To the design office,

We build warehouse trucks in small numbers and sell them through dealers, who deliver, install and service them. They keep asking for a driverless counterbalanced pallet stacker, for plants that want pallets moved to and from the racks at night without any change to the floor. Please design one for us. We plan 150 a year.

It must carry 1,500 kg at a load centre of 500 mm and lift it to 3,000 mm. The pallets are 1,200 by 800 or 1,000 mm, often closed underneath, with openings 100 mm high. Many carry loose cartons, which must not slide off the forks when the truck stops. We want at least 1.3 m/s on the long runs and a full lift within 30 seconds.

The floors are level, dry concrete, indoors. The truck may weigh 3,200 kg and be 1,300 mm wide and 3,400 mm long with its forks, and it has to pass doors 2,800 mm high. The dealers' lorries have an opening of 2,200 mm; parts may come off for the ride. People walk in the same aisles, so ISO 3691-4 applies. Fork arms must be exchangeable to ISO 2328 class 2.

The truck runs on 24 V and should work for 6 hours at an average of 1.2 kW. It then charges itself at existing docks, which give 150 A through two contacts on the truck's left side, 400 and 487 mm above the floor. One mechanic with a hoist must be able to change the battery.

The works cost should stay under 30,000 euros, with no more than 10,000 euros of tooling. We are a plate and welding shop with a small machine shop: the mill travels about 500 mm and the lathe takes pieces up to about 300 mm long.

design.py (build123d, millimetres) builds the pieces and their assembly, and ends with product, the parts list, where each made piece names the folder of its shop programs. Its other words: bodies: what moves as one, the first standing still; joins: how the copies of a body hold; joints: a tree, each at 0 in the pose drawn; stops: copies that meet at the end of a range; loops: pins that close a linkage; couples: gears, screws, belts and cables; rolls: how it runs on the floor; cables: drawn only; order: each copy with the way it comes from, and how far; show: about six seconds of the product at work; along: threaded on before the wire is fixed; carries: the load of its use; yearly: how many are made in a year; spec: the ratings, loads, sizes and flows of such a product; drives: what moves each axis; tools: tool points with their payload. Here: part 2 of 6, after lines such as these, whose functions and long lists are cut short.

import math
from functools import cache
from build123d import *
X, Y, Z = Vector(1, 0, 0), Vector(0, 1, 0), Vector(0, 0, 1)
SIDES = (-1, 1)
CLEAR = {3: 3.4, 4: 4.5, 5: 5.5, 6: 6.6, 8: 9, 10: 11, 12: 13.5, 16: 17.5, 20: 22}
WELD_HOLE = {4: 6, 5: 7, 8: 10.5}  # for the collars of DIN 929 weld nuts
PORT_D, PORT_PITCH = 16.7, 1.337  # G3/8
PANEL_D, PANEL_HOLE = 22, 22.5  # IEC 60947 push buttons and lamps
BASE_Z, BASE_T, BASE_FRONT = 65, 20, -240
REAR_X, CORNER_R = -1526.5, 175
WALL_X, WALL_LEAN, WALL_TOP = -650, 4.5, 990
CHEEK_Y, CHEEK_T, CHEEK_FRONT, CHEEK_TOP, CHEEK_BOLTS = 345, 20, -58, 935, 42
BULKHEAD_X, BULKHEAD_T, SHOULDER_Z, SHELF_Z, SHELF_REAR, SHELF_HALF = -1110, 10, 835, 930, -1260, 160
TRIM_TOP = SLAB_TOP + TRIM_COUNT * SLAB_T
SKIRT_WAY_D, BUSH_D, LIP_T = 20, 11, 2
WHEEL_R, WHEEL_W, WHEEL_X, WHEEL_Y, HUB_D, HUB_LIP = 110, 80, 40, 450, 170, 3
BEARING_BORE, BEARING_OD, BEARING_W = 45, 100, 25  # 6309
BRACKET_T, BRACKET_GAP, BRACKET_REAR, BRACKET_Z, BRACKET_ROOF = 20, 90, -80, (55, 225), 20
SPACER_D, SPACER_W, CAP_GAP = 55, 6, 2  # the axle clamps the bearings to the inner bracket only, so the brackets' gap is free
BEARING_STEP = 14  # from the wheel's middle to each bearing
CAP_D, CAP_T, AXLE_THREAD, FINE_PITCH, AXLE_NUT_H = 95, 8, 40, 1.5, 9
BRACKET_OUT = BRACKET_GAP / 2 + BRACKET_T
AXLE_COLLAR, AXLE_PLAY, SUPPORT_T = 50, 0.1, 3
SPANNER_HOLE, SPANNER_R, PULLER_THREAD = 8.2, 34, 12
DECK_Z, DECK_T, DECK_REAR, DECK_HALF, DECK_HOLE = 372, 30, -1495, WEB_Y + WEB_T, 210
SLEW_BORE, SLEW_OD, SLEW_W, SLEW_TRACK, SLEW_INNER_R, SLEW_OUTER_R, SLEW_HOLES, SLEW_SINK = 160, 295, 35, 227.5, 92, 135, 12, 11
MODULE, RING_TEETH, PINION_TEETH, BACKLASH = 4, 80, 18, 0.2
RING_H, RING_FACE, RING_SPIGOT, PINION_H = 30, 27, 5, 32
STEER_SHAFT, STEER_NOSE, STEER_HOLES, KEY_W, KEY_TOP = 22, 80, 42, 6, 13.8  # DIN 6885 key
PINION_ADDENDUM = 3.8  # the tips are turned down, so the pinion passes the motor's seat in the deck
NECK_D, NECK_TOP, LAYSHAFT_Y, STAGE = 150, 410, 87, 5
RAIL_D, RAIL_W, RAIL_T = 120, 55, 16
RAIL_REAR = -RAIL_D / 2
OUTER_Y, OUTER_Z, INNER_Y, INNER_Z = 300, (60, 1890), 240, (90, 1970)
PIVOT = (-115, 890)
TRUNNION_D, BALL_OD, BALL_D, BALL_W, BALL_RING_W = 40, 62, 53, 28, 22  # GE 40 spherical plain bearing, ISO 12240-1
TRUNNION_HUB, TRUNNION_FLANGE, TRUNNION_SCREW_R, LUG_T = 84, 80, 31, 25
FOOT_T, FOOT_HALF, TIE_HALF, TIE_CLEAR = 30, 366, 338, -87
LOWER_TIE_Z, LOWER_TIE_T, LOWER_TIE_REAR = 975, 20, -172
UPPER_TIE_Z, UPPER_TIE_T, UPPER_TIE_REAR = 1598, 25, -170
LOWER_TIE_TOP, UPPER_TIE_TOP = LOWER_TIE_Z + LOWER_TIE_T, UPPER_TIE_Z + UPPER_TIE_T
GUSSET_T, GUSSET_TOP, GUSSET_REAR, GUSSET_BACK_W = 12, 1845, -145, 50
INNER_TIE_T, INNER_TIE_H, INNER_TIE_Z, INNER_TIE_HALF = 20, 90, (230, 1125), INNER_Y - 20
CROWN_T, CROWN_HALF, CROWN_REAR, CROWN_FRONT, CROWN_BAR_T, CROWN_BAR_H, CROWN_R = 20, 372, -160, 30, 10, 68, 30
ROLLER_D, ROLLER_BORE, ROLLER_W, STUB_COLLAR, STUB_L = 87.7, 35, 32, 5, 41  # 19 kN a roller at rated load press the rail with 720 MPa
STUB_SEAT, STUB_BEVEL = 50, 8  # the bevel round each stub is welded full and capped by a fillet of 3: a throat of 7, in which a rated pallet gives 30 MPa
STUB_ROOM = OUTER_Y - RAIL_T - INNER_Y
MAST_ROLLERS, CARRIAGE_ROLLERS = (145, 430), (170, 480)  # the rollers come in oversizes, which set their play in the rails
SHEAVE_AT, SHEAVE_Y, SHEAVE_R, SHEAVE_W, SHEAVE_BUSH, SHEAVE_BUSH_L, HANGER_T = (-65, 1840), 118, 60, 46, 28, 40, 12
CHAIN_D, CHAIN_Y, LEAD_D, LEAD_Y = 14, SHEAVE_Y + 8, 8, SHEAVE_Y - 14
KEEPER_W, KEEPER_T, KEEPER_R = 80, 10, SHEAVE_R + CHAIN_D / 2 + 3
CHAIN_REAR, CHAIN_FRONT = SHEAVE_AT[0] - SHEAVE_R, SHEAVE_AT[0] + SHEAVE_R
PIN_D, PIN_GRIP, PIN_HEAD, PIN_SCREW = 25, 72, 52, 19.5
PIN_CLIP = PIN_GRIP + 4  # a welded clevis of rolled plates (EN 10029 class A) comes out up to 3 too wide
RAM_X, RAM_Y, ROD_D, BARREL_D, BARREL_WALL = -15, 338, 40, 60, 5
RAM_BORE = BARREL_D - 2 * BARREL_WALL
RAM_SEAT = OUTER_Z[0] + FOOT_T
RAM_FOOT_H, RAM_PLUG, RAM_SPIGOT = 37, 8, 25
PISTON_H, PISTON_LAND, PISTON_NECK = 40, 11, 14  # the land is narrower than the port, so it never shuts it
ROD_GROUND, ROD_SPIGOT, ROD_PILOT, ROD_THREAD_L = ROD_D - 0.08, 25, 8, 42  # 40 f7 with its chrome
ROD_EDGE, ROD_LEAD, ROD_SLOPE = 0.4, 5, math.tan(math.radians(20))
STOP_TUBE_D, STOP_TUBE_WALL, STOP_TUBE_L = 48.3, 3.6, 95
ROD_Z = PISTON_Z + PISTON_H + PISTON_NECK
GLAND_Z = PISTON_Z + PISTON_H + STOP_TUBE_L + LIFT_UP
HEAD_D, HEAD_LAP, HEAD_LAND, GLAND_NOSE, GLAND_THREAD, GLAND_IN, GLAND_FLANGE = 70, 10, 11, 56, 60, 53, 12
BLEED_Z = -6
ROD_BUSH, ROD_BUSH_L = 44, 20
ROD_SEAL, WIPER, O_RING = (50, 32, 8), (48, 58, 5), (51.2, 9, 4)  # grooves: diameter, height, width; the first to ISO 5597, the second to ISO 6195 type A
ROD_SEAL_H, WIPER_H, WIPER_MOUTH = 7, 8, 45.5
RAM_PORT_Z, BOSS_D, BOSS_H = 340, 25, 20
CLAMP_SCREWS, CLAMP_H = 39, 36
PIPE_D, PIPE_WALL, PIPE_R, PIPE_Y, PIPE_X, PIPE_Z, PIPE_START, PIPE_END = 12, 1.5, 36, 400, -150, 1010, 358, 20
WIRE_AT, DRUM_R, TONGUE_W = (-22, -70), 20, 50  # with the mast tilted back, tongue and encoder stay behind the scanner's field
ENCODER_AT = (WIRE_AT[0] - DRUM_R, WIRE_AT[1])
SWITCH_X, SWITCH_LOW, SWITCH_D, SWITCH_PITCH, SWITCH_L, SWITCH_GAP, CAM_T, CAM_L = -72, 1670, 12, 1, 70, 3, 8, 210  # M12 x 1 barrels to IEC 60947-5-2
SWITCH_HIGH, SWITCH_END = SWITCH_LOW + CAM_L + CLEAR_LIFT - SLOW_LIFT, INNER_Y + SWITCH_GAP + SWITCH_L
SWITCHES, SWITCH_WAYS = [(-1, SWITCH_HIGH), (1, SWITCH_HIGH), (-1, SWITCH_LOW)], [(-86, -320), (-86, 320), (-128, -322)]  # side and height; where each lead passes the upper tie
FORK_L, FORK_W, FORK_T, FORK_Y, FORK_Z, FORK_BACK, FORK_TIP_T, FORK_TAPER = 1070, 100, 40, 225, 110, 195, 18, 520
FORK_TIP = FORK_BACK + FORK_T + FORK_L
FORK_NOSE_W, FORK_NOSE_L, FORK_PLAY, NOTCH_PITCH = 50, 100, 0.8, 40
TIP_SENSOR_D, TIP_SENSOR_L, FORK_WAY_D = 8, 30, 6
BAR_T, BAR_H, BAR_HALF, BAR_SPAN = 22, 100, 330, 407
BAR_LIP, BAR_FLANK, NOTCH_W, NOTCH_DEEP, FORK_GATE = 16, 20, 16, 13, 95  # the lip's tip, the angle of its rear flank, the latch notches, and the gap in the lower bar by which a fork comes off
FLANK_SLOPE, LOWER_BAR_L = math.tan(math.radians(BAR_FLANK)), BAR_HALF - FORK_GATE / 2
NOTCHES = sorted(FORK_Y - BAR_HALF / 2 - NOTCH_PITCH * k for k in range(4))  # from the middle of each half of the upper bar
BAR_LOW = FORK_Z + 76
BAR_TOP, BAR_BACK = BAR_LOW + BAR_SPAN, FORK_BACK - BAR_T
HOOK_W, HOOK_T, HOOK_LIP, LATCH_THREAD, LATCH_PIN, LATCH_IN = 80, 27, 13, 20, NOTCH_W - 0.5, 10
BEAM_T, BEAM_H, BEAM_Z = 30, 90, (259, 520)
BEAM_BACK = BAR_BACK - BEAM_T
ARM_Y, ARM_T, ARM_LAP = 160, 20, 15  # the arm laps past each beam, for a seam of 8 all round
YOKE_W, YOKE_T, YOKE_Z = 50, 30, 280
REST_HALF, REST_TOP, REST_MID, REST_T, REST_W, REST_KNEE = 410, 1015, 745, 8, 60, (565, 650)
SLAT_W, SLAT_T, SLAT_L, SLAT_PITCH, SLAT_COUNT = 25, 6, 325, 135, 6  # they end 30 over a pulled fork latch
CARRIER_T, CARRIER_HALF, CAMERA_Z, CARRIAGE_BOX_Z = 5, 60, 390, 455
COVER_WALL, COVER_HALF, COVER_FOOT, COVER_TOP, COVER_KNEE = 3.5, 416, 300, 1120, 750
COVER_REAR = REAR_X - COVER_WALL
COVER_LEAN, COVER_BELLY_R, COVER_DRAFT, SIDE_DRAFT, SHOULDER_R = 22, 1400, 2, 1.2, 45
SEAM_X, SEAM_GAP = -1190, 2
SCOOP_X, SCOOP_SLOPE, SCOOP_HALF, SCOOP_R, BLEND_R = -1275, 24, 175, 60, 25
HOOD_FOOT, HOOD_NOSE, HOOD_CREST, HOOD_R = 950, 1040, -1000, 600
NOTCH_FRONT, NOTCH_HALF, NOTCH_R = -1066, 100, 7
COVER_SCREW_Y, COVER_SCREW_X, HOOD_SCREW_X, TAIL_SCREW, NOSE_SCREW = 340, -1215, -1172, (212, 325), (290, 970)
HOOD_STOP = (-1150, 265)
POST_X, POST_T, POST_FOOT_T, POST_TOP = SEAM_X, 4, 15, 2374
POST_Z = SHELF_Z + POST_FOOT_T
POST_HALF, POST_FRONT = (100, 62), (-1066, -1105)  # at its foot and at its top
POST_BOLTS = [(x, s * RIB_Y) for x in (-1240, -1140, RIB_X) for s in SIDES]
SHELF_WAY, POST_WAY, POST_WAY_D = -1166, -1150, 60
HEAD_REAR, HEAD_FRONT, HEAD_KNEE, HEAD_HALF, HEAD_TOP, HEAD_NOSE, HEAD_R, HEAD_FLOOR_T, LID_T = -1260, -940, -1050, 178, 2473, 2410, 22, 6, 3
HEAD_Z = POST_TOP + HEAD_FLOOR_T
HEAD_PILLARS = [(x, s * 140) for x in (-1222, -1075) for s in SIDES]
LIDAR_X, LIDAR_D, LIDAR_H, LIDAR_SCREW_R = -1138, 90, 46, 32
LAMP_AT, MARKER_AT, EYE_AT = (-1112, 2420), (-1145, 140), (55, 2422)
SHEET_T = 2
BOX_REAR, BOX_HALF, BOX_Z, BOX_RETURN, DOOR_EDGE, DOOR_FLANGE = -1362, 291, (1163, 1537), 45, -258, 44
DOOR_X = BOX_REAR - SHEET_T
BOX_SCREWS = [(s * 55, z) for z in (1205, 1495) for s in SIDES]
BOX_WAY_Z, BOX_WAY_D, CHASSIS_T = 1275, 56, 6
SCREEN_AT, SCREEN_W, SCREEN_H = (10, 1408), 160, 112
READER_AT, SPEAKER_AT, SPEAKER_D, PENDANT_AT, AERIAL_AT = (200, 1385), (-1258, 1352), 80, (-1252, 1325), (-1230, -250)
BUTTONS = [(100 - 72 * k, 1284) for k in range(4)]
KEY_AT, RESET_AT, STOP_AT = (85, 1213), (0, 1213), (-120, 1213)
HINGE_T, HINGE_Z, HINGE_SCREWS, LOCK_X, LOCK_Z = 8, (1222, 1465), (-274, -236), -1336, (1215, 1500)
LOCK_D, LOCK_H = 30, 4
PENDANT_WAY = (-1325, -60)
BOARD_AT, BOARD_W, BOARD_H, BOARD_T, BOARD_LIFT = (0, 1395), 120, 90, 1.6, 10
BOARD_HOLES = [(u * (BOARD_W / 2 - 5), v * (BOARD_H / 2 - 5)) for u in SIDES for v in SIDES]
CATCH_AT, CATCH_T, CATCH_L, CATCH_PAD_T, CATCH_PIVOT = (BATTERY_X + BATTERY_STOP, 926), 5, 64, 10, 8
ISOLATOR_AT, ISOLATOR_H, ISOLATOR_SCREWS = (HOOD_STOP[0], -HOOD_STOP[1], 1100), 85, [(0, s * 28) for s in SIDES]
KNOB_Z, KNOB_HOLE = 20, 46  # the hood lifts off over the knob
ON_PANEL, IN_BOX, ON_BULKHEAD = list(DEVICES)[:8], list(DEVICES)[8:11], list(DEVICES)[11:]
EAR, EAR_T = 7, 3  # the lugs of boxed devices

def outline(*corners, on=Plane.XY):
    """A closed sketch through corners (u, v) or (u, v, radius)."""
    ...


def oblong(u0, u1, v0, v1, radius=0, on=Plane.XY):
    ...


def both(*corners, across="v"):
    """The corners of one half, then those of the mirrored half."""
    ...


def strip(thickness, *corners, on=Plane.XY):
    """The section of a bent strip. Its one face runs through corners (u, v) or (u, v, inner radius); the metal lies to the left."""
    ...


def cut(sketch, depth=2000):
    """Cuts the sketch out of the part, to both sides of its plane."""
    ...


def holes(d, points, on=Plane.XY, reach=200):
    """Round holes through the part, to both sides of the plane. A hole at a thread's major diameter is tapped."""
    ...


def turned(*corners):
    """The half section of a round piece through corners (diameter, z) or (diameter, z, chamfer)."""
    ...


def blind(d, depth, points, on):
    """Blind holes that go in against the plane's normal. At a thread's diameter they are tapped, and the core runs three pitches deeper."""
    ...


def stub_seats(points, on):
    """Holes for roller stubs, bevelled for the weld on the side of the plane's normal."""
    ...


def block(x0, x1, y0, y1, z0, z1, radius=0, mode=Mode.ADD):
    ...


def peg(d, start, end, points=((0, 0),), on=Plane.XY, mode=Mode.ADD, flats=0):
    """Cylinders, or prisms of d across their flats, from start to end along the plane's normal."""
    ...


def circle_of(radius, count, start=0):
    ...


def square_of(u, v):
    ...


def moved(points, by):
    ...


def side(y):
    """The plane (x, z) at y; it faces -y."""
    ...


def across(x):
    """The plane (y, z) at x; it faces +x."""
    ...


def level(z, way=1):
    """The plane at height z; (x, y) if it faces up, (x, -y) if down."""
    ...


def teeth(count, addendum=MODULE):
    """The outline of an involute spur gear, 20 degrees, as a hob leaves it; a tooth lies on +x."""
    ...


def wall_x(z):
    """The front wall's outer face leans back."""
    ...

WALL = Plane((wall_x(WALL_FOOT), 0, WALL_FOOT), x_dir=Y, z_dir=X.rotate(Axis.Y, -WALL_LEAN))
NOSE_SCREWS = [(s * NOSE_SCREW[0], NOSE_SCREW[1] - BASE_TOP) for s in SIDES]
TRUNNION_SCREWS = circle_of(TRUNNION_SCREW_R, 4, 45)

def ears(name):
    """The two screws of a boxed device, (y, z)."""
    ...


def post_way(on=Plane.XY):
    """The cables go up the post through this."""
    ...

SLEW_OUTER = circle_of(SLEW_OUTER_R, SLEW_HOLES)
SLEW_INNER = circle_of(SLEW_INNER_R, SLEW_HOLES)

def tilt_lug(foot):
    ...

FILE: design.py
# ---------------------------------------------------------------- load wheels
@cache
def make_wheel_hub():
    half, rim, seat = WHEEL_W / 2, HUB_D + 0.1, BEARING_OD - 0.03  # the tyre and the bearings (N7) are pressed
    with BuildPart() as hub:
        revolve(turned((seat, -half - HUB_LIP, 1), (HUB_D + 8, -half - HUB_LIP, 1), (HUB_D + 8, -half), (rim, -half), (rim, half, 1), (seat, half, 1), (seat, BEARING_STEP), (90, BEARING_STEP), (90, -BEARING_STEP), (seat, -BEARING_STEP)), axis=Axis.Z)
    return hub.part


@cache
def make_wheel_axle():
    shank, end, shoulder, cap = BEARING_BORE - 0.02, 3 - BRACKET_OUT, BEARING_STEP + BEARING_W + SUPPORT_T, BRACKET_OUT + CAP_GAP
    tip, relief, nose, collar = -BRACKET_OUT - AXLE_NUT_H - 4, AXLE_THREAD - 2.4, BEARING_BORE - AXLE_PLAY, AXLE_COLLAR - AXLE_PLAY
    with BuildPart() as axle:  # its head is the wheel's cap
        revolve(turned((0, tip), (AXLE_THREAD, tip, 1.2), (AXLE_THREAD, end - 4), (relief, end - 4), (relief, end), (nose, end, 1), (nose, 2 - BRACKET_GAP / 2), (shank, 3 - BRACKET_GAP / 2), (shank, shoulder),
                       (collar, shoulder, 0.5), (collar, cap), (CAP_D, cap), (CAP_D, BRACKET_OUT + CAP_T, 3), (0, BRACKET_OUT + CAP_T)), axis=Axis.Z)
        holes(SPANNER_HOLE, circle_of(SPANNER_R, 2, 90))  # a pin spanner holds it while its nut is turned
        blind(PULLER_THREAD, 24, [(0, 0)], level(BRACKET_OUT + CAP_T))  # for a puller; a screw closes it
        with Locations(level(BRACKET_OUT + CAP_T)):
            CounterSinkHole(PULLER_THREAD / 2, SUNK_HEAD[PULLER_THREAD][0] / 2, 10, counter_sink_angle=90)
    return axle.part


def spacer(length):
    with BuildPart() as ring:
        revolve(turned((BEARING_BORE + 0.3, 0), (SPACER_D, 0, 0.5), (SPACER_D, length, 0.5), (BEARING_BORE + 0.3, length)), axis=Axis.Z)
    return ring.part


@cache
def make_wheel_spacer():
    return spacer(SPACER_W)


@cache
def make_bearing_sleeve():
    return spacer(2 * BEARING_STEP)


# ---------------------------------------------------------------- steering gears
@cache
def make_ring_gear():
    top = RING_H + RING_SPIGOT
    with BuildPart() as gear:
        extrude(teeth(RING_TEETH), amount=RING_FACE)
        revolve(turned((0, RING_FACE), (DECK_HOLE, RING_FACE), (DECK_HOLE, RING_H), (SLEW_BORE - 0.3, RING_H), (SLEW_BORE - 0.3, top, 1), (0, top)), axis=Axis.Z)
        revolve(turned((0, 0), (NECK_D + 2.1, 0), (NECK_D + 0.1, 1), (NECK_D + 0.1, top), (0, top)), axis=Axis.Z, mode=Mode.SUBTRACT)
        holes(CLEAR[10], SLEW_INNER)
    return gear.part


@cache
def make_steering_pinion(bore=STEER_SHAFT):
    mouth = STEER_SHAFT + 1.6
    with BuildPart() as pinion:
        extrude(teeth(PINION_TEETH, PINION_ADDENDUM), amount=PINION_H)
        revolve(turned((0, 0), (bore, 0), (bore, PINION_H - (mouth - bore) / 2), (mouth, PINION_H), (0, PINION_H)), axis=Axis.Z, mode=Mode.SUBTRACT)
        cut(oblong(0, KEY_TOP, -KEY_W / 2, KEY_W / 2))
    return pinion.part


# ---------------------------------------------------------------- outer mast
def rail(length):
    """A rolled mast channel, its back on y = 0 and open toward +y."""
    inside = RAIL_D / 2 - RAIL_T
    extrude(outline(*both((RAIL_D / 2, 0), (RAIL_D / 2, RAIL_W), (inside, RAIL_W), (inside, RAIL_T), across="u")), amount=length)


@cache
def make_outer_rail():  # the rolled profile's fillets are left out
    with BuildPart() as channel:
        rail(OUTER_Z[1] - OUTER_Z[0])
    return channel.part


def round_rail(front):
    """The inner edge of a tie: it leaves the inner mast room and takes the rail in a notch."""
    return [(front, OUTER_Y), (RAIL_REAR, OUTER_Y), (RAIL_REAR, OUTER_Y - RAIL_W + 5), (TIE_CLEAR, OUTER_Y - RAIL_W + 5)]


@cache
def make_mast_foot():
    with BuildPart() as foot:
        extrude(outline(*both((-180, TIE_HALF - 8, 60), (-52, TIE_HALF - 8), (-30, FOOT_HALF, 10), (30, FOOT_HALF, 20), *round_rail(30))), amount=FOOT_T)
        block(TIE_CLEAR - 1, ENCODER_AT[0] + SMALL_BOX[0] / 2 + 2 * EAR, WIRE_AT[1] - TONGUE_W / 2, WIRE_AT[1] + TONGUE_W / 2, 0, FOOT_T)  # carries the height encoder
        blind(5, 10, moved(SMALL_EARS, ENCODER_AT), level(FOOT_T))
        holes(RAM_SPIGOT, [(RAM_X, s * RAM_Y) for s in SIDES])
        for s in SIDES:  # clears the rails' corners
            cut(Pos(RAIL_REAR, s * OUTER_Y) * oblong(-5, 5, -5, 5))
    return foot.part


@cache
def make_mast_lug():
    return tilt_lug(RAM_SEAT)


TEE_SCREW = (PIPE_X + 24, 0)
LEAD_WAYS = [(CHAIN_REAR, s * LEAD_Y) for s in SIDES]
MAST_BOX_AT, ENCODER_WAY = (-116, -180), (-105, -252)
SMALL_BOX = (60, 50, 36)
SMALL_EARS = [(s * (SMALL_BOX[0] / 2 + EAR), 0) for s in SIDES]
TIE_SCREWS = moved([(0, u) for u, _ in SMALL_EARS], MAST_BOX_AT)


@cache
def make_lower_tie():
    with BuildPart() as tie:
        extrude(outline(*both((LOWER_TIE_REAR, TIE_HALF, 40), (RAIL_REAR, TIE_HALF, 10), *round_rail(0)[2:])), amount=LOWER_TIE_T)
        blind(5, 10, TIE_SCREWS, level(LOWER_TIE_T))
        holes(8, [TEE_SCREW])
        holes(16, LEAD_WAYS)
        holes(BUSH_D, [ENCODER_WAY])
    return tie.part


@cache
def make_upper_tie():
    split_y = RAM_Y - 1
    with BuildPart() as tie:
        extrude(outline(*both((UPPER_TIE_REAR, split_y, 35), (RAM_X + CLAMP_SCREWS + 12, split_y), *round_rail(RAM_X + CLAMP_SCREWS + 12))), amount=UPPER_TIE_T)
        holes(BARREL_D, [(RAM_X, s * RAM_Y) for s in SIDES])
        holes(CLEAR[16], [(CHAIN_REAR, s * CHAIN_Y) for s in SIDES])
        holes(BUSH_D, LEAD_WAYS + SWITCH_WAYS)
        for s in SIDES:
            blind(8, 18, [(RAM_X + u * CLAMP_SCREWS, 0) for u in SIDES], Plane((0, s * split_y, UPPER_TIE_T / 2), x_dir=X, z_dir=Y * s))
    return tie.part


@cache
def make_ram_clamp():
    half = CLAMP_SCREWS + 12
    with BuildPart() as clamp:
        extrude(outline(*both((half, 1), (half, 20), (CLAMP_SCREWS - 9, 20), (18, CLAMP_H, 20), across="u")), amount=UPPER_TIE_T)
        holes(BARREL_D, [(0, 0)])
        holes(CLEAR[8], [(s * CLAMP_SCREWS, UPPER_TIE_T / 2) for s in SIDES], Plane.XZ)
    return clamp.part


@cache
def make_tie_gusset():
    with BuildPart() as gusset:
        block(GUSSET_REAR, RAIL_REAR, UPPER_TIE_TOP, GUSSET_TOP, 0, GUSSET_T)
        holes(SWITCH_D, [(SWITCH_X, z) for z in (SWITCH_LOW, SWITCH_HIGH)])  # the left gusset has a switch only in the upper one
    return gusset.part


@cache
def make_gusset_back():
    with BuildPart() as back:
        block(0, GUSSET_T, -GUSSET_BACK_W / 2, GUSSET_BACK_W / 2, UPPER_TIE_TOP, GUSSET_TOP)
    return back.part


@cache
def make_trunnion_lug():
    x, z = PIVOT
    with BuildPart() as lug:
        extrude(outline((RAIL_REAR, z - 120), (RAIL_REAR, LOWER_TIE_Z), (x - 40, LOWER_TIE_Z), (x - 60, z + 30, 40), (x - 60, z - 50, 50)), amount=LUG_T)
        holes(TRUNNION_HUB + 0.4, [PIVOT])
    return lug.part


HUB_Y, HUB_END = OUTER_Y - LUG_T, CHEEK_Y - 1
BALL_Y = HUB_END - BALL_W / 2
BALL_SEAT = BALL_Y - BALL_RING_W / 2 - HUB_Y


@cache
def make_trunnion_hub():
    length, seat = HUB_END - HUB_Y, BALL_OD - 0.03  # the bearing is pressed, N7
    with BuildPart() as hub:
        revolve(turned((25, 0), (TRUNNION_HUB, 0, 1), (TRUNNION_HUB, length, 1), (seat, length, 1), (seat, BALL_SEAT), (BALL_D + 2, BALL_SEAT), (BALL_D + 2, BALL_SEAT - 8), (25, BALL_SEAT - 8)), axis=Axis.Z)
    return hub.part


@cache
def make_trunnion_pin():
    journal, tip = TRUNNION_D - 0.04, -CHEEK_T - BALL_W - 3
    with BuildPart() as pin:
        revolve(turned((0, tip), (journal, tip, 1.5), (journal, 0), (TRUNNION_FLANGE, 0), (TRUNNION_FLANGE, 8, 1), (0, 8)), axis=Axis.Z)
        holes(CLEAR[8], TRUNNION_SCREWS)
    return pin.part


CLIP_25, CLIP_35 = (23.9, 1.3), (33, 1.6)  # DIN 471 grooves: diameter, width


def groove(outside, d, z, width):
    """The four corners of a groove, going up."""
    return (outside, z), (d, z), (d, z + width), (outside, z + width)


@cache
def make_pivot_pin():
    d = PIN_D - 0.04
    with BuildPart() as pin:
        revolve(turned((0, -5), (PIN_HEAD, -5, 1), (PIN_HEAD, 0), (d, 0), *groove(d, CLIP_25[0], PIN_CLIP, CLIP_25[1]), (d, PIN_CLIP + 5, 1), (0, PIN_CLIP + 5)), axis=Axis.Z)
        holes(CLEAR[6], [(0, PIN_SCREW)], reach=5)  # a screw locates it and keeps it from turning; the circlip is its second hold
    return pin.part


# ---------------------------------------------------------------- inner mast
@cache
def make_inner_rail():
    with BuildPart() as channel:
        rail(INNER_Z[1] - INNER_Z[0])
        stub_seats([(0, z - INNER_Z[0]) for z in MAST_ROLLERS], Plane.XZ)
    return channel.part


@cache
def make_inner_tie():
    with BuildPart() as tie:
        block(-INNER_TIE_T / 2, INNER_TIE_T / 2, 0, INNER_TIE_H, -INNER_TIE_HALF, INNER_TIE_HALF)
    return tie.part


@cache
def make_switch_cam():
    with BuildPart() as cam:
        block(-INNER_TIE_T, 0, -CAM_T / 2, CAM_T / 2, 0, CAM_L)
    return cam.part


@cache
def make_crown_plate():
    with BuildPart() as plate:
        extrude(outline(*both((CROWN_REAR, CROWN_HALF, CROWN_R), (CROWN_FRONT, CROWN_HALF, 8), (CROWN_FRONT, INNER_Y + 25), (5 - RAIL_REAR, INNER_Y + 10), (5 - RAIL_REAR, 170, 10), (-20, 160, 10))), amount=CROWN_T)
        with Locations(level(CROWN_T)), Locations(*[(RAM_X, s * RAM_Y) for s in SIDES]):
            CounterSinkHole(CLEAR[12] / 2, 13.44, counter_sink_angle=90)
    return plate.part


@cache
def make_crown_bar():
    with BuildPart() as bar:
        extrude(strip(CROWN_BAR_T, *both((CROWN_FRONT - 8, CROWN_HALF), (CROWN_REAR, CROWN_HALF, CROWN_R - CROWN_BAR_T))), amount=CROWN_BAR_H)
    return bar.part


@cache
def make_sheave_hanger():
    top = INNER_Z[1] - SHEAVE_AT[1]
    with BuildPart() as hanger:
        extrude(outline((-70, top), (-70, 40, 30), (-28, -32, 28), (32, -32, 28), (38, top)), amount=HANGER_T)
        holes(PIN_D, [(0, 0)])
        holes(6, [(0, PIN_SCREW)])
    return hanger.part


@cache
def make_chain_keeper():  # keeps chain and cable in their grooves, and makes a clevis of two hangers, which is reamed in line before it is welded on
    with BuildPart() as keeper:
        block(-KEEPER_W / 2, KEEPER_W / 2, KEEPER_R, KEEPER_R + KEEPER_T, HANGER_T - PIN_GRIP / 2, PIN_GRIP / 2 - HANGER_T)
    return keeper.part


@cache
def make_sheave():
    half, rim = SHEAVE_W / 2, 2 * SHEAVE_R + 10
    with BuildPart() as sheave:  # one groove for the chain, one for the carriage's cable
        revolve(turned((SHEAVE_BUSH, -half, 0.8), (rim, -half, 1), *groove(rim, 2 * SHEAVE_R - LEAD_D, LEAD_Y - SHEAVE_Y - 5, 10), *groove(rim, 2 * SHEAVE_R - CHAIN_D, CHAIN_Y - SHEAVE_Y - 11, 22),
                       (rim, half, 1), (SHEAVE_BUSH, half, 0.8)), axis=Axis.Z)
    return sheave.part


@cache
def make_roller_stub():  # its foot fills the rail's web; the welding jig holds the faced end flush with the thrust pads' track
    foot, clip = STUB_SEAT - 0.3, STUB_COLLAR + ROLLER_W
    with BuildPart() as stub:
        revolve(turned((0, -RAIL_T), (foot, -RAIL_T, 0.2), (foot, STUB_COLLAR - 1), (45, STUB_COLLAR - 1), (45, STUB_COLLAR), (ROLLER_BORE, STUB_COLLAR),
                       *groove(ROLLER_BORE, CLIP_35[0], clip, CLIP_35[1]), (ROLLER_BORE, STUB_L, 0.6), (16, STUB_L, 0.5), (16, STUB_L - 12), (0, STUB_L - 12)), axis=Axis.Z)
    return stub.part


@cache
def make_thrust_pad():  # takes the side play; it is faced to suit the welded frames
    thick = STUB_ROOM - STUB_L - 0.5
    with BuildPart() as pad:
        revolve(turned((0, -10), (16.08, -10, 1), (16.08, 0), (30, 0), (30, thick, 0.8), (0, thick)), axis=Axis.Z)
    return pad.part


# ---------------------------------------------------------------- lift rams
BARREL_Z = RAM_SEAT + RAM_FOOT_H


@cache
def make_ram_barrel():
    with BuildPart() as barrel:
        peg(BARREL_D, 0, GLAND_Z - HEAD_LAND - BARREL_Z)
        holes(RAM_BORE, [(0, 0)], reach=2000)
        holes(16, [(0, RAM_PORT_Z - BARREL_Z)], side(BARREL_D / 2), 12)
    return barrel.part


@cache
def make_ram_foot():
    plug = RAM_BORE - 0.4
    with BuildPart() as foot:
        revolve(turned((0, -20), (RAM_SPIGOT - 0.3, -20, 1), (RAM_SPIGOT - 0.3, 0), (BARREL_D, 0, 1), (BARREL_D, RAM_FOOT_H), (plug, RAM_FOOT_H), (plug, RAM_FOOT_H + RAM_PLUG, 1), (0, RAM_FOOT_H + RAM_PLUG)), axis=Axis.Z)
    return foot.part


@cache
def make_ram_head():
    low, socket = -HEAD_LAND - HEAD_LAP, BARREL_D + 0.3
    with BuildPart() as head:
        revolve(turned((socket, low), (HEAD_D, low, 1), (HEAD_D, GLAND_IN, 1), (GLAND_THREAD, GLAND_IN), (GLAND_THREAD, 28), (GLAND_THREAD + 0.6, 28), (GLAND_THREAD + 0.6, 24), (GLAND_NOSE, 24, 1.25),
                       (GLAND_NOSE, -1), (RAM_BORE + 1, -1), (RAM_BORE + 1, -HEAD_LAND), (socket, -HEAD_LAND)), axis=Axis.Z)
        holes(6, [(0, BLEED_Z)], across(HEAD_D / 2), 15)  # lets the air out
    return head.part


@cache
def make_ram_gland():
    nose, bore, top = GLAND_NOSE - 0.1, ROD_D + 0.3, GLAND_IN + GLAND_FLANGE
    with BuildPart() as gland:
        revolve(turned((ROD_BUSH, 0, 0.5), (nose, 0, 1), *groove(nose, *O_RING), (nose, 29), (GLAND_THREAD, 29, 1.2), (GLAND_THREAD, GLAND_IN - 4), (GLAND_THREAD - 2.4, GLAND_IN - 4), (GLAND_THREAD - 2.4, GLAND_IN), (HEAD_D, GLAND_IN), (HEAD_D, top, 1),
                       (WIPER_MOUTH, top, 0.3), *groove(WIPER_MOUTH, *WIPER)[:0:-1], (bore, WIPER[1]), *groove(bore, *ROD_SEAL)[::-1], (bore, ROD_BUSH_L + 1), (ROD_BUSH, ROD_BUSH_L + 1)), axis=Axis.Z)
        blind(5.2, 6, circle_of(29.5, 2), level(top))  # for a pin spanner
    return gland.part


@cache
def make_ram_rod():
    length = INNER_Z[1] - ROD_LEAD - ROD_Z
    with BuildPart() as rod:
        revolve(turned((0, 0), (ROD_GROUND, 0), (ROD_GROUND, length - ROD_EDGE / ROD_SLOPE), (ROD_GROUND - 2 * ROD_EDGE, length), (0, length)), axis=Axis.Z)
        for d, end in ((16, level(0, -1)), (12, level(length))):
            blind(ROD_SPIGOT, ROD_PILOT + 2, [(0, 0)], end)
            blind(d, ROD_THREAD_L, [(0, 0)], end)
    return rod.part


@cache
def make_rod_cone():  # leads bush and seals on to the rod's ground bevel; the rod is too long for the lathe, so this is a piece of its own
    foot, pilot = ROD_GROUND - ROD_EDGE, ROD_SPIGOT - 0.1
    with BuildPart() as cone:
        revolve(turned((CLEAR[12], -ROD_PILOT), (pilot, -ROD_PILOT, 0.5), (pilot, 0), (foot, 0), (foot - 2 * ROD_LEAD * ROD_SLOPE, ROD_LEAD), (CLEAR[12], ROD_LEAD)), axis=Axis.Z)
    return cone.part


@cache
def make_stop_tube():  # keeps piston and gland apart at full lift, so that both guide the rod
    with BuildPart() as tube:
        peg(STOP_TUBE_D, 0, STOP_TUBE_L)
        holes(STOP_TUBE_D - 2 * STOP_TUBE_WALL, [(0, 0)])
        holes(8, [(0, z) for z in (9, STOP_TUBE_L - 9)], Plane.XZ)  # for the oil, either way up
    return tube.part


@cache
def make_ram_piston():  # guides the rod; the oil passes through it
    d, neck, pilot = RAM_BORE - 0.4, PISTON_H + PISTON_NECK, ROD_SPIGOT - 0.1
    with BuildPart() as piston:
        revolve(turned((26, 0), (34, 0, 0.5), (34, PISTON_H - PISTON_LAND), (d, PISTON_H - PISTON_LAND, 0.5), (d, PISTON_H, 0.5), (34, PISTON_H), (34, neck), (pilot, neck), (pilot, neck + ROD_PILOT, 0.5),
                       (CLEAR[16], neck + ROD_PILOT), (CLEAR[16], 20), (26, 20)), axis=Axis.Z)
        holes(5, circle_of(20, 4))
    return piston.part


@cache
def make_port_boss():
    with BuildPart() as boss:
        revolve(turned((10, -4), (15.8, -4), (15.8, 0), (BOSS_D, 0), (BOSS_D, BOSS_H, 0.5), (PORT_D, BOSS_H), (PORT_D, BOSS_H - 13), (15.35, BOSS_H - 13), (15.35, 2), (10, 2)), axis=Axis.Z)
    return boss.part


def pipe_way(s):
    return (RAM_X, s * PIPE_Y, PIPE_START), (RAM_X, s * PIPE_Y, PIPE_Z), (PIPE_X, s * PIPE_Y, PIPE_Z), (PIPE_X, s * PIPE_END, PIPE_Z)


def oil_pipe(s):
    with BuildPart() as pipe:
        with BuildLine() as path:
            FilletPolyline(*pipe_way(s), radius=PIPE_R)
        with BuildSketch(Plane(pipe_way(s)[0])):
            Circle(PIPE_D / 2)
            Circle(PIPE_D / 2 - PIPE_WALL, mode=Mode.SUBTRACT)
        sweep(path=path.wire())
    return pipe.part


@cache
def make_right_oil_pipe():
    return oil_pipe(-1)


@cache
def make_left_oil_pipe():
    return oil_pipe(1)


# ---------------------------------------------------------------- carriage
@cache
def make_carriage_arm():
    low, high, top = CARRIAGE_ROLLERS[0] - 42, CARRIAGE_ROLLERS[1] + 42, BEAM_Z[1] + BEAM_H / 2 + ARM_LAP
    with BuildPart() as arm:
        extrude(outline((-40, low, 30), (70, low, 30), (BEAM_BACK, BEAM_Z[0] - BEAM_H / 2 - ARM_LAP), (BEAM_BACK, top), (105, top, 20), (72, high, 20), (-40, high, 30)), amount=ARM_T)
        for face, way in ((ARM_T, 1), (0, -1)):  # the stubs are welded from both sides
            stub_seats([(0, way * z) for z in CARRIAGE_ROLLERS], level(face, way))
    return arm.part


@cache
def make_chain_yoke():
    with BuildPart() as yoke:
        block(-YOKE_W / 2, YOKE_W / 2, 0, YOKE_T, -ARM_Y, ARM_Y)
        holes(CLEAR[16], [(0, s * CHAIN_Y) for s in SIDES], Plane.XZ)
        holes(BUSH_D, [(0, s * LEAD_Y) for s in SIDES], Plane.XZ)
        blind(5, 10, [(WIRE_AT[0] - CHAIN_FRONT, -WIRE_AT[1])], Plane.XZ)
    return yoke.part


@cache
def make_carriage_beam():
    with BuildPart() as beam:
        block(-BEAM_T / 2, BEAM_T / 2, -BEAM_H / 2, BEAM_H / 2, -BAR_HALF, BAR_HALF)
        for s in SIDES:
            blind(10, 20, [(0, v * 15) for v in SIDES], level(s * BAR_HALF, s))
    return beam.part


def fork_bar(length, way):  # a whole bar is too long for the mill, so two lengths are welded on each beam
    """A length of bar with its lip up (way 1) or down."""
    front, edge = BAR_T / 2, way * BAR_H / 2
    extrude(outline((front, -edge), (front, edge), (front - BAR_LIP, edge), (-front, edge - way * (BAR_T - BAR_LIP) / FLANK_SLOPE), (-front, -edge)), amount=length / 2, both=True)


@cache
def make_lower_fork_bar():
    with BuildPart() as bar:
        fork_bar(LOWER_BAR_L, -1)
    return bar.part


@cache
def make_upper_fork_bar():
    with BuildPart() as bar:
        fork_bar(BAR_HALF, 1)
        with Locations(*[(0, BAR_H / 2, z) for z in NOTCHES]):  # the forks' latch pins drop in
            Box(BAR_T, 2 * NOTCH_DEEP, NOTCH_W, mode=Mode.SUBTRACT)
    return bar.part

BAR_X, LATCH_X = FORK_BACK - BAR_T / 2, FORK_BACK - BAR_LIP / 2
FORK_EYE, FORK_HEEL = Vector(FORK_TIP, 0, FORK_Z + FORK_T - FORK_TIP_T / 2), Vector(FORK_BACK, 0, FORK_Z + FORK_T / 2)
FORK_WAY = Plane(FORK_EYE, x_dir=Y, z_dir=FORK_EYE - FORK_HEEL)  # the tip sensor's lead runs along the blade's neutral line


@cache
def make_fork():
    face, blade, top = FORK_BACK + FORK_T, FORK_Z + FORK_T, BAR_TOP + HOOK_T
    lip, heel, under = FORK_BACK - BAR_LIP - FORK_PLAY, BAR_BACK - 15, BAR_LOW - FORK_PLAY
    barb = lip - HOOK_LIP * FLANK_SLOPE
    with BuildPart() as fork:
        extrude(outline((FORK_BACK, FORK_Z, 25), (FORK_TIP - FORK_TAPER, FORK_Z), (FORK_TIP + 1, blade - FORK_TIP_T), (FORK_TIP + 1, blade), (face, blade, 25), (face, top, 15), (FORK_BACK, top), on=Plane.XZ), amount=FORK_W, both=True)
        for root, back, way in ((BAR_TOP, top, 1), (under, under - 22, -1)):  # the hooks
            extrude(outline((FORK_BACK, root), (FORK_BACK, back), (heel, back, 8), (heel, root - way * HOOK_LIP), (barb, root - way * HOOK_LIP), (lip, root), on=Plane.XZ), amount=HOOK_W / 2, both=True)
        extrude(outline(*both((0, FORK_W / 2), (FORK_TIP - FORK_NOSE_L, FORK_W / 2, 150), (FORK_TIP, FORK_NOSE_W / 2, 20))), amount=2 * top, mode=Mode.INTERSECT)
        holes(LATCH_THREAD, [(LATCH_X, 0)], level(top), HOOK_T)
        holes(FORK_WAY_D, [(0, 0)], FORK_WAY, 2 * FORK_L)
        holes(TIP_SENSOR_D, [(0, 0)], FORK_WAY, TIP_SENSOR_L + 4)
    return fork.part


REST_SCREWS = [(BEAM_BACK + BEAM_T / 2, z + v * 15) for z in BEAM_Z for v in SIDES]
REST_X = BEAM_BACK + BEAM_T / 2


@cache
def make_backrest_side():
    with BuildPart() as upright:
        extrude(strip(REST_T, (REST_HALF - REST_T, REST_TOP), (REST_HALF - REST_T, REST_KNEE[1], 12), (BAR_HALF, REST_KNEE[0], 12), (BAR_HALF, BEAM_Z[0] - 40), on=Plane.YZ), amount=REST_W / 2, both=True)
        holes(CLEAR[10], moved(REST_SCREWS, (-REST_X, 0)), side(BAR_HALF), 10)
    return upright.part


@cache
def make_backrest_rail():
    with BuildPart() as bar:
        block(-20, 20, -REST_T, 0, REST_T - REST_HALF, REST_HALF - REST_T)
    return bar.part


@cache
def make_backrest_slat():
    with BuildPart() as slat:
        block(0, SLAT_T, -SLAT_W / 2, SLAT_W / 2, 0, SLAT_L)
    return slat.part


@cache
def make_sensor_carrier():
    with BuildPart() as carrier:
        block(-CARRIER_HALF, CARRIER_HALF, *BEAM_Z, 0, CARRIER_T, 5)
        holes(5, [p for z in (CAMERA_Z, CARRIAGE_BOX_Z) for p in moved(SMALL_EARS, (0, z))])
    return carrier.part


# ---------------------------------------------------------------- post and head
def post_body(inset, past):
    """The taper that the post's channel encloses, less inset."""
    ends = (POST_Z - past, POST_TOP + past)
    half, front = ([(a + (b - a) * (z - POST_Z) / (POST_TOP - POST_Z) - inset, z) for z in ends] for a, b in (POST_HALF, POST_FRONT))
    with BuildPart() as body:
        extrude(outline(*front, *[(POST_X + POST_T - past, z) for z in ends[::-1]], on=Plane.XZ), amount=200, both=True)
        extrude(outline(*both(*half, across="u"), on=Plane.YZ), amount=-1400, mode=Mode.INTERSECT)
        fillet([e for e in body.edges() if e.length > 1000 and e.center().X > POST_X + 50], 6 + POST_T - inset)
    return body.part


@cache
def make_post_channel():
    with BuildPart() as channel:
        add(post_body(0, 10))
        add(post_body(POST_T, 20), mode=Mode.SUBTRACT)
        block(POST_X + POST_T, 0, -200, 200, POST_Z, POST_TOP, mode=Mode.INTERSECT)
    return channel.part


@cache
def make_post_back():
    with BuildPart() as back:
        extrude(outline(*both((POST_HALF[0] - 1, POST_Z), (POST_HALF[1] - 1, POST_TOP), across="u")), amount=POST_T)
        holes(WELD_HOLE[8], BOX_SCREWS)
        holes(BOX_WAY_D, [(0, BOX_WAY_Z)])
    return back.part


@cache
def make_post_foot():
    with BuildPart() as foot:
        block(SHELF_REAR, POST_FRONT[0] + 12, -SHELF_HALF + 5, SHELF_HALF - 5, 0, POST_FOOT_T, 12)
        cut(post_way())
        holes(CLEAR[10], POST_BOLTS)
    return foot.part


def head_plan(inset, front):
    return outline(*both((front, HEAD_HALF - inset), (HEAD_REAR + inset, HEAD_HALF - inset, HEAD_R - inset)))


@cache
def make_head_floor():
    with BuildPart() as floor:
        extrude(head_plan(0, HEAD_FRONT), amount=HEAD_FLOOR_T)
        holes(POST_WAY_D, [(POST_WAY, 0)])
        holes(5, HEAD_PILLARS)
        holes(PANEL_HOLE, [(MARKER_AT[0], s * MARKER_AT[1]) for s in SIDES])
    return floor.part


LID_Z = HEAD_TOP - LID_T
LID_LINE = [(HEAD_REAR, LID_Z), (HEAD_KNEE, LID_Z, 4), (HEAD_FRONT - LID_T, HEAD_NOSE, 4), (HEAD_FRONT - LID_T, HEAD_Z + 1)]
EYE_SCREWS = moved([(s * 30, 0) for s in SIDES], EYE_AT)


@cache
def make_head_band():
    with BuildPart() as band:
        extrude(strip(SHEET_T, *both((HEAD_FRONT, HEAD_HALF), (HEAD_REAR, HEAD_HALF, HEAD_R - SHEET_T)), on=level(HEAD_Z)), amount=LID_Z - HEAD_Z)
        cut(outline((HEAD_KNEE - 3, LID_Z), (HEAD_FRONT - LID_T - 1, HEAD_NOSE - 2), (HEAD_FRONT - LID_T - 1, POST_TOP), (0, POST_TOP), (0, HEAD_TOP + 9), (HEAD_KNEE - 3, HEAD_TOP + 9), on=Plane.XZ))
        holes(PANEL_HOLE, [LAMP_AT], Plane.XZ)
        holes(28, [EYE_AT], across(HEAD_REAR), 10)
        holes(CLEAR[4], EYE_SCREWS, across(HEAD_REAR), 10)
    return band.part


LIDAR_SCREWS = circle_of(LIDAR_SCREW_R, 3)


@cache
def make_head_lid():
    with BuildPart() as lid:
        extrude(strip(LID_T, *LID_LINE, on=Plane.XZ), amount=HEAD_HALF, both=True)
        extrude(Pos(Z=POST_TOP) * head_plan(0, 0), amount=200, mode=Mode.INTERSECT)
        holes(CLEAR[5], HEAD_PILLARS, level(LID_Z), 10)
        holes(CLEAR[4], moved(LIDAR_SCREWS, (LIDAR_X, 0)), level(LID_Z), 10)
        holes(24, [(LIDAR_X, 0)], level(LID_Z), 10)
    return lid.part


# ---------------------------------------------------------------- control box
BOX_LOW, BOX_HIGH = BOX_Z[0] + SHEET_T, BOX_Z[1] - SHEET_T
SPEAKER_SCREWS = square_of(30, 30)
SCREEN_SCREWS = square_of(SCREEN_W / 2 - 7, SCREEN_H / 2 - 7)
READER_SCREWS = [(0, s * 24) for s in SIDES]


@cache
def make_box_shell():
    with BuildPart() as shell:
        extrude(strip(SHEET_T, (BOX_REAR, BOX_RETURN - BOX_HALF), (BOX_REAR, -BOX_HALF, 3), (POST_X, -BOX_HALF, 3), (POST_X, BOX_HALF, 3), (BOX_REAR + 4, BOX_HALF), on=level(BOX_LOW)), amount=BOX_HIGH - BOX_LOW)
        holes(CLEAR[8], BOX_SCREWS, across(POST_X), 10)
        holes(BOX_WAY_D, [(0, BOX_WAY_Z)], across(POST_X), 10)
        holes(WELD_HOLE[4], [(HINGE_SCREWS[0], z + s * 22) for z in HINGE_Z for s in SIDES], across(BOX_REAR), 10)
        holes(WELD_HOLE[5], [(LOCK_X, z) for z in LOCK_Z], side(BOX_HALF), 10)
        holes(60, [SPEAKER_AT], side(-BOX_HALF), 10)
        holes(WELD_HOLE[4], moved(SPEAKER_SCREWS, SPEAKER_AT), side(-BOX_HALF), 10)
    return shell.part


def box_lid(hole):
    with BuildPart() as lid:
        block(BOX_REAR, POST_X, -BOX_HALF, BOX_HALF, 0, SHEET_T, 5)
        holes(PANEL_HOLE, [hole])
    return lid.part


@cache
def make_box_roof():
    return box_lid(AERIAL_AT)


@cache
def make_box_floor():
    return box_lid(PENDANT_WAY)


@cache
def make_box_door():
    with BuildPart() as door:
        extrude(strip(SHEET_T, (BOX_REAR, DOOR_EDGE), (BOX_REAR, BOX_HALF, 2), (BOX_REAR + DOOR_FLANGE, BOX_HALF), on=level(BOX_LOW + 1)), amount=BOX_HIGH - BOX_LOW - 2)
        face = across(DOOR_X)
        cut(face * Pos(SCREEN_AT) * oblong(14 - SCREEN_W / 2, SCREEN_W / 2 - 14, 14 - SCREEN_H / 2, SCREEN_H / 2 - 14, 3), 5)
        holes(PANEL_HOLE, [*BUTTONS, KEY_AT, RESET_AT, STOP_AT], face, 5)
        holes(CLEAR[4], moved(SCREEN_SCREWS, SCREEN_AT) + moved(READER_SCREWS, READER_AT), face, 5)
        holes(12, [READER_AT], face, 5)
        holes(WELD_HOLE[4], [(HINGE_SCREWS[1], z + s * 22) for z in HINGE_Z for s in SIDES], face, 5)
        holes(CLEAR[5], [(LOCK_X, z) for z in LOCK_Z], side(BOX_HALF), 5)
    return door.part


@cache
def make_lock_rosette():
    with BuildPart() as rosette:
        revolve(turned((CLEAR[5], 0), (LOCK_D, 0, 0.5), (LOCK_D, LOCK_H, 2), (CLEAR[5], LOCK_H)), axis=Axis.Z)
    return rosette.part


@cache
def make_box_chassis():
    with BuildPart() as plate:
        block(BOX_RETURN + 3 - BOX_HALF, BOX_HALF - 18, BOX_LOW + 15, BOX_HIGH - 15, 0, CHASSIS_T, 6)
        holes(CLEAR[8], BOX_SCREWS)
        holes(BOX_WAY_D, [(0, BOX_WAY_Z)])
        holes(5, [p for name in IN_BOX for p in ears(name)])
        holes(3, moved(BOARD_HOLES, BOARD_AT))
    return plate.part


@cache
def make_io_board():
    with BuildPart() as board:
        block(-BOARD_W / 2, BOARD_W / 2, -BOARD_H / 2, BOARD_H / 2, 0, BOARD_T)
        holes(3.2, BOARD_HOLES)
    return board.part


# ---------------------------------------------------------------- covers
def cover_top(x):
    """Height of the covers' skin near their seam."""
    return COVER_TOP + (x - SEAM_X) * math.tan(math.radians(COVER_DRAFT))


def on_cover(x, y):
    """The plane that touches the skin there."""
    return Plane((x, y, cover_top(x)), x_dir=X.rotate(Axis.Y, -COVER_DRAFT), z_dir=Z.rotate(Axis.Y, -COVER_DRAFT))


def cover_body(inset, past=0):
    """All that lies under the rear cover's skin, less inset; it runs on by past at the open sides."""
    lean, draft = math.radians(COVER_LEAN), math.radians(COVER_DRAFT)
    back, front, far = COVER_REAR + inset, SEAM_X - SEAM_GAP + past, COVER_REAR - 50
    knee = COVER_KNEE - inset * math.tan(lean / 2)
    with BuildPart() as body:
        extrude(outline((back, COVER_FOOT - past), (front, COVER_FOOT - past), (front, 1300), (back + (1300 - knee) * math.tan(lean), 1300), (back, knee, COVER_BELLY_R - inset), on=Plane.XZ), amount=600, both=True)
        extrude(outline(*both(*[(x, COVER_HALF - inset + (x - SEAM_X) * math.tan(math.radians(SIDE_DRAFT))) for x in (far, front + 1)])), amount=1400, mode=Mode.INTERSECT)
        fillet([e for e in body.edges() if abs(e.center().Y) > 400 and e.center().X < COVER_REAR + 200 and e.bounding_box().size.Z > 50], CORNER_R - inset)
        split(bisect_by=Plane((SEAM_X, 0, COVER_TOP - inset), z_dir=(-math.sin(draft), 0, math.cos(draft))), keep=Keep.BOTTOM)
        fillet([e for e in body.faces().sort_by(Axis.Z)[-1].edges() if e.center().X < front - 1], SHOULDER_R - inset)
        slope = math.radians(SCOOP_SLOPE)
        floor = Plane((SCOOP_X, 0, cover_top(SCOOP_X)), x_dir=(0, 1, 0), z_dir=(math.cos(slope), 0, math.sin(slope)))
        reach = SCOOP_HALF + inset * math.tan(math.radians(15))
        cut(outline(*both((reach, -inset, SCOOP_R + inset), (reach + 260, 150 - inset), across="u"), on=floor), 400)
        fillet(body.edges(Select.NEW), BLEND_R - inset)
    return body.part


def hood_body(inset, past=0):
    """The same for the hood."""
    draft = math.tan(math.radians(SIDE_DRAFT))
    back, foot, nose = SEAM_X - past, HOOD_FOOT - past, COVER_WALL / math.cos(math.radians(WALL_LEAN))
    with BuildPart() as body:
        extrude(outline((back - 30, foot - 30), (wall_x(foot - 30) + nose, foot - 30), (wall_x(HOOD_NOSE) + nose, HOOD_NOSE), (HOOD_CREST, cover_top(HOOD_CREST), HOOD_R), (back - 30, cover_top(back - 30)), on=Plane.XZ), amount=600, both=True)
        extrude(outline(*both(*[(COVER_HALF - (z - HOOD_FOOT) * draft, z) for z in (foot - 40, 1200)], across="u"), on=Plane.YZ), amount=-1400, mode=Mode.INTERSECT)
        fillet([e for e in body.edges() if e.center().Z > HOOD_FOOT and e.center().X > back - 29], SHOULDER_R)
        if inset:
            offset(amount=-inset, kind=Kind.INTERSECTION)
        extrude(oblong(back, 0, -600, 600, on=Plane.XY.offset(foot)), amount=400, mode=Mode.INTERSECT)
    return body.part


@cache
def make_rear_cover():
    with BuildPart() as cover:
        add(cover_body(0))
        add(cover_body(COVER_WALL, 5), mode=Mode.SUBTRACT)
        holes(CLEAR[6], [(s * TAIL_SCREW[0], TAIL_SCREW[1]) for s in SIDES], across(COVER_REAR), 10)
        for s in SIDES:
            holes(CLEAR[6], [(0, 0)], on_cover(COVER_SCREW_X, s * COVER_SCREW_Y), 10)
    return cover.part


@cache
def make_hood():
    with BuildPart() as hood:
        add(hood_body(0))
        add(hood_body(COVER_WALL, 5), mode=Mode.SUBTRACT)
        cut(oblong(SEAM_X - 20, NOTCH_FRONT, -NOTCH_HALF, NOTCH_HALF, NOTCH_R))
        holes(CLEAR[6], NOSE_SCREWS, WALL, 10)
        for s in SIDES:
            holes(CLEAR[6], [(0, 0)], on_cover(HOOD_SCREW_X, s * COVER_SCREW_Y), 10)
        holes(PANEL_HOLE, [(0, 0)], on_cover(*HOOD_STOP), 10)
        holes(KNOB_HOLE, [ISOLATOR_AT[:2]], level(COVER_TOP), 10)
    return hood.part


# ---------------------------------------------------------------- bought: fasteners
CAP_HEAD = {3: (5.5, 2.5), 4: (7, 3), 5: (8.5, 4), 6: (10, 5), 8: (13, 6), 10: (16, 8), 12: (18, 10), 16: (24, 14), 20: (30, 17)}  # diameter, key
HEX_HEAD = {6: (10, 4), 8: (13, 5.3), 10: (16, 6.4), 12: (18, 7.5), 16: (24, 10), 20: (30, 12.5)}  # across flats, height
BUTTON_HEAD = {4: (7.6, 2.5), 5: (9.5, 3), 6: (10.5, 4)}  # diameter, key
SUNK_HEAD = {5: (11.2, 3), 6: (13.44, 4), 12: (26.88, 8)}  # diameter, key
NUT_H = {16: 14.8, 20: 18}
WELD_NUT = {4: (9, 3.5, 0.65), 5: (10, 4, 0.7), 8: (14, 6.5, 0.9)}  # across flats, height, the collar's height
CAP, HEX, BUTTON, SUNK = "ISO4762", "ISO4017", "ISO7380", "ISO10642"


@cache
def make_screw(kind, d, length):
    with BuildPart() as screw:
        peg(d, -length, 0)
        if kind == HEX:
            peg(HEX_HEAD[d][0], 0, HEX_HEAD[d][1], flats=6)
        else:
            head, key = {CAP: CAP_HEAD, BUTTON: BUTTON_HEAD, SUNK: SUNK_HEAD}[kind][d]
            top = {CAP: d, BUTTON: 0.55 * d, SUNK: 0}[kind]
            shape = {CAP: [(0, 0), (head, 0), (head, top, d / 10)], BUTTON: [(0, 0), (head, 0), (head, 0.15 * top), (0.8 * head, 0.65 * top), (0.5 * head, top)], SUNK: [(0, -head / 2), (head, 0)]}[kind]
            revolve(turned(*shape, (0, top)), axis=Axis.Z)
            peg(key, top - 0.4 * d, top, mode=Mode.SUBTRACT, flats=6)
    return screw.part


@cache
def make_nut(d, flats, height):
    with BuildPart() as nut:
        peg(flats, 0, height, flats=6)
        holes(d, [(0, 0)])
    return nut.part


@cache
def make_weld_nut(d):
    flats, height, collar = WELD_NUT[d]
    with BuildPart() as nut:
        peg(flats, 0, height, flats=6)
        peg(WELD_HOLE[d] - 0.1, -collar, 0)
        holes(d, [(0, 0)])
    return nut.part


@cache
def make_ring(bore, outside, height):
    """A washer or bush."""
    with BuildPart() as ring:
        revolve(turned((bore, 0), (outside, 0), (outside, height), (bore, height)), axis=Axis.Z)
    return ring.part


@cache
def make_circlip(bore, thickness):
    with BuildPart() as clip:
        peg(bore + 8, 0, thickness)
        peg(6, 0, thickness, [(bore / 2 + 2.6, s * 4.5) for s in SIDES])
        holes(bore, [(0, 0)])
        holes(2, [(bore / 2 + 2.6, s * 4.5) for s in SIDES])
        cut(oblong(0, bore, -1.2, 1.2))
    return clip.part


STUD_L = TRIM_TOP - BASE_Z + 26


@cache
def make_ballast_stud():
    with BuildPart() as stud:
        peg(20, -STUD_L, 0)
    return stud.part


@cache
def make_catch_screw():
    with BuildPart() as screw:
        revolve(turned((0, -9), (6, -9), (6, 0), (CATCH_PIVOT, 0), (CATCH_PIVOT, CATCH_T + 0.5), (13, CATCH_T + 0.5), (13, CATCH_T + 6, 0.5), (0, CATCH_T + 6)), axis=Axis.Z)
        peg(4, CATCH_T + 3, CATCH_T + 6, mode=Mode.SUBTRACT, flats=6)
    return screw.part


@cache
def make_axle_nut():
    with BuildPart() as nut:
        revolve(turned((AXLE_THREAD, 0), (50, 0), (58, 3), (58, AXLE_NUT_H), (AXLE_THREAD, AXLE_NUT_H)), axis=Axis.Z)
        with PolarLocations(29, 4):
            Box(5, 6, 30, mode=Mode.SUBTRACT)
    return nut.part


@cache
def make_pillar(flats, height, d, stud):
    with BuildPart() as pillar:
        peg(flats, 0, height, flats=6)
        peg(d, -stud, 0)
        peg(d, height - 2.4 * d, height, mode=Mode.SUBTRACT)
    return pillar.part


# ---------------------------------------------------------------- bought: bearings, seals, wheels
def race(rim, track, width, way):
    """One ring of a rolling bearing, from its rim to the track; the row of balls or rollers is drawn as a ridge on the inner ring."""
    lip, ridge = track + way * 0.2, width / 4
    revolve(turned((rim, 0, 0.8), (lip, 0), (lip, width / 2 - ridge), (lip + 2 * ridge, width / 2), (lip, width / 2 + ridge), (lip, width), (rim, width, 0.8)), axis=Axis.Z)


@cache
def make_bearing_ring(rim, track, width):
    with BuildPart() as ring:
        race(rim, track, width, 1 if rim > track else -1)
    return ring.part


@cache
def make_trunnion_ball():
    with BuildPart() as ball:
        Sphere(BALL_D / 2 - 0.02)
        peg(BALL_OD, -BALL_W / 2, BALL_W / 2, mode=Mode.INTERSECT)
        holes(TRUNNION_D, [(0, 0)])
    return ball.part


@cache
def make_trunnion_ring():
    with BuildPart() as ring:
        revolve(turned((0, -BALL_RING_W / 2), (BALL_OD, -BALL_RING_W / 2, 1), (BALL_OD, BALL_RING_W / 2, 1), (0, BALL_RING_W / 2)), axis=Axis.Z)
        Sphere(BALL_D / 2 + 0.02, mode=Mode.SUBTRACT)
    return ring.part


def slew_ring(rim, way, points, top):
    with BuildPart() as ring:
        race(rim, SLEW_TRACK, SLEW_W, way)
        holes(CLEAR[10], points)
        peg(17.5, *((SLEW_W - SLEW_SINK, SLEW_W) if top else (0, SLEW_SINK)), points, mode=Mode.SUBTRACT)
    return ring.part


@cache
def make_slewing_outer_ring():
    return slew_ring(SLEW_OD, 1, SLEW_OUTER, False)


@cache
def make_slewing_inner_ring():
    return slew_ring(SLEW_BORE, -1, SLEW_INNER, True)
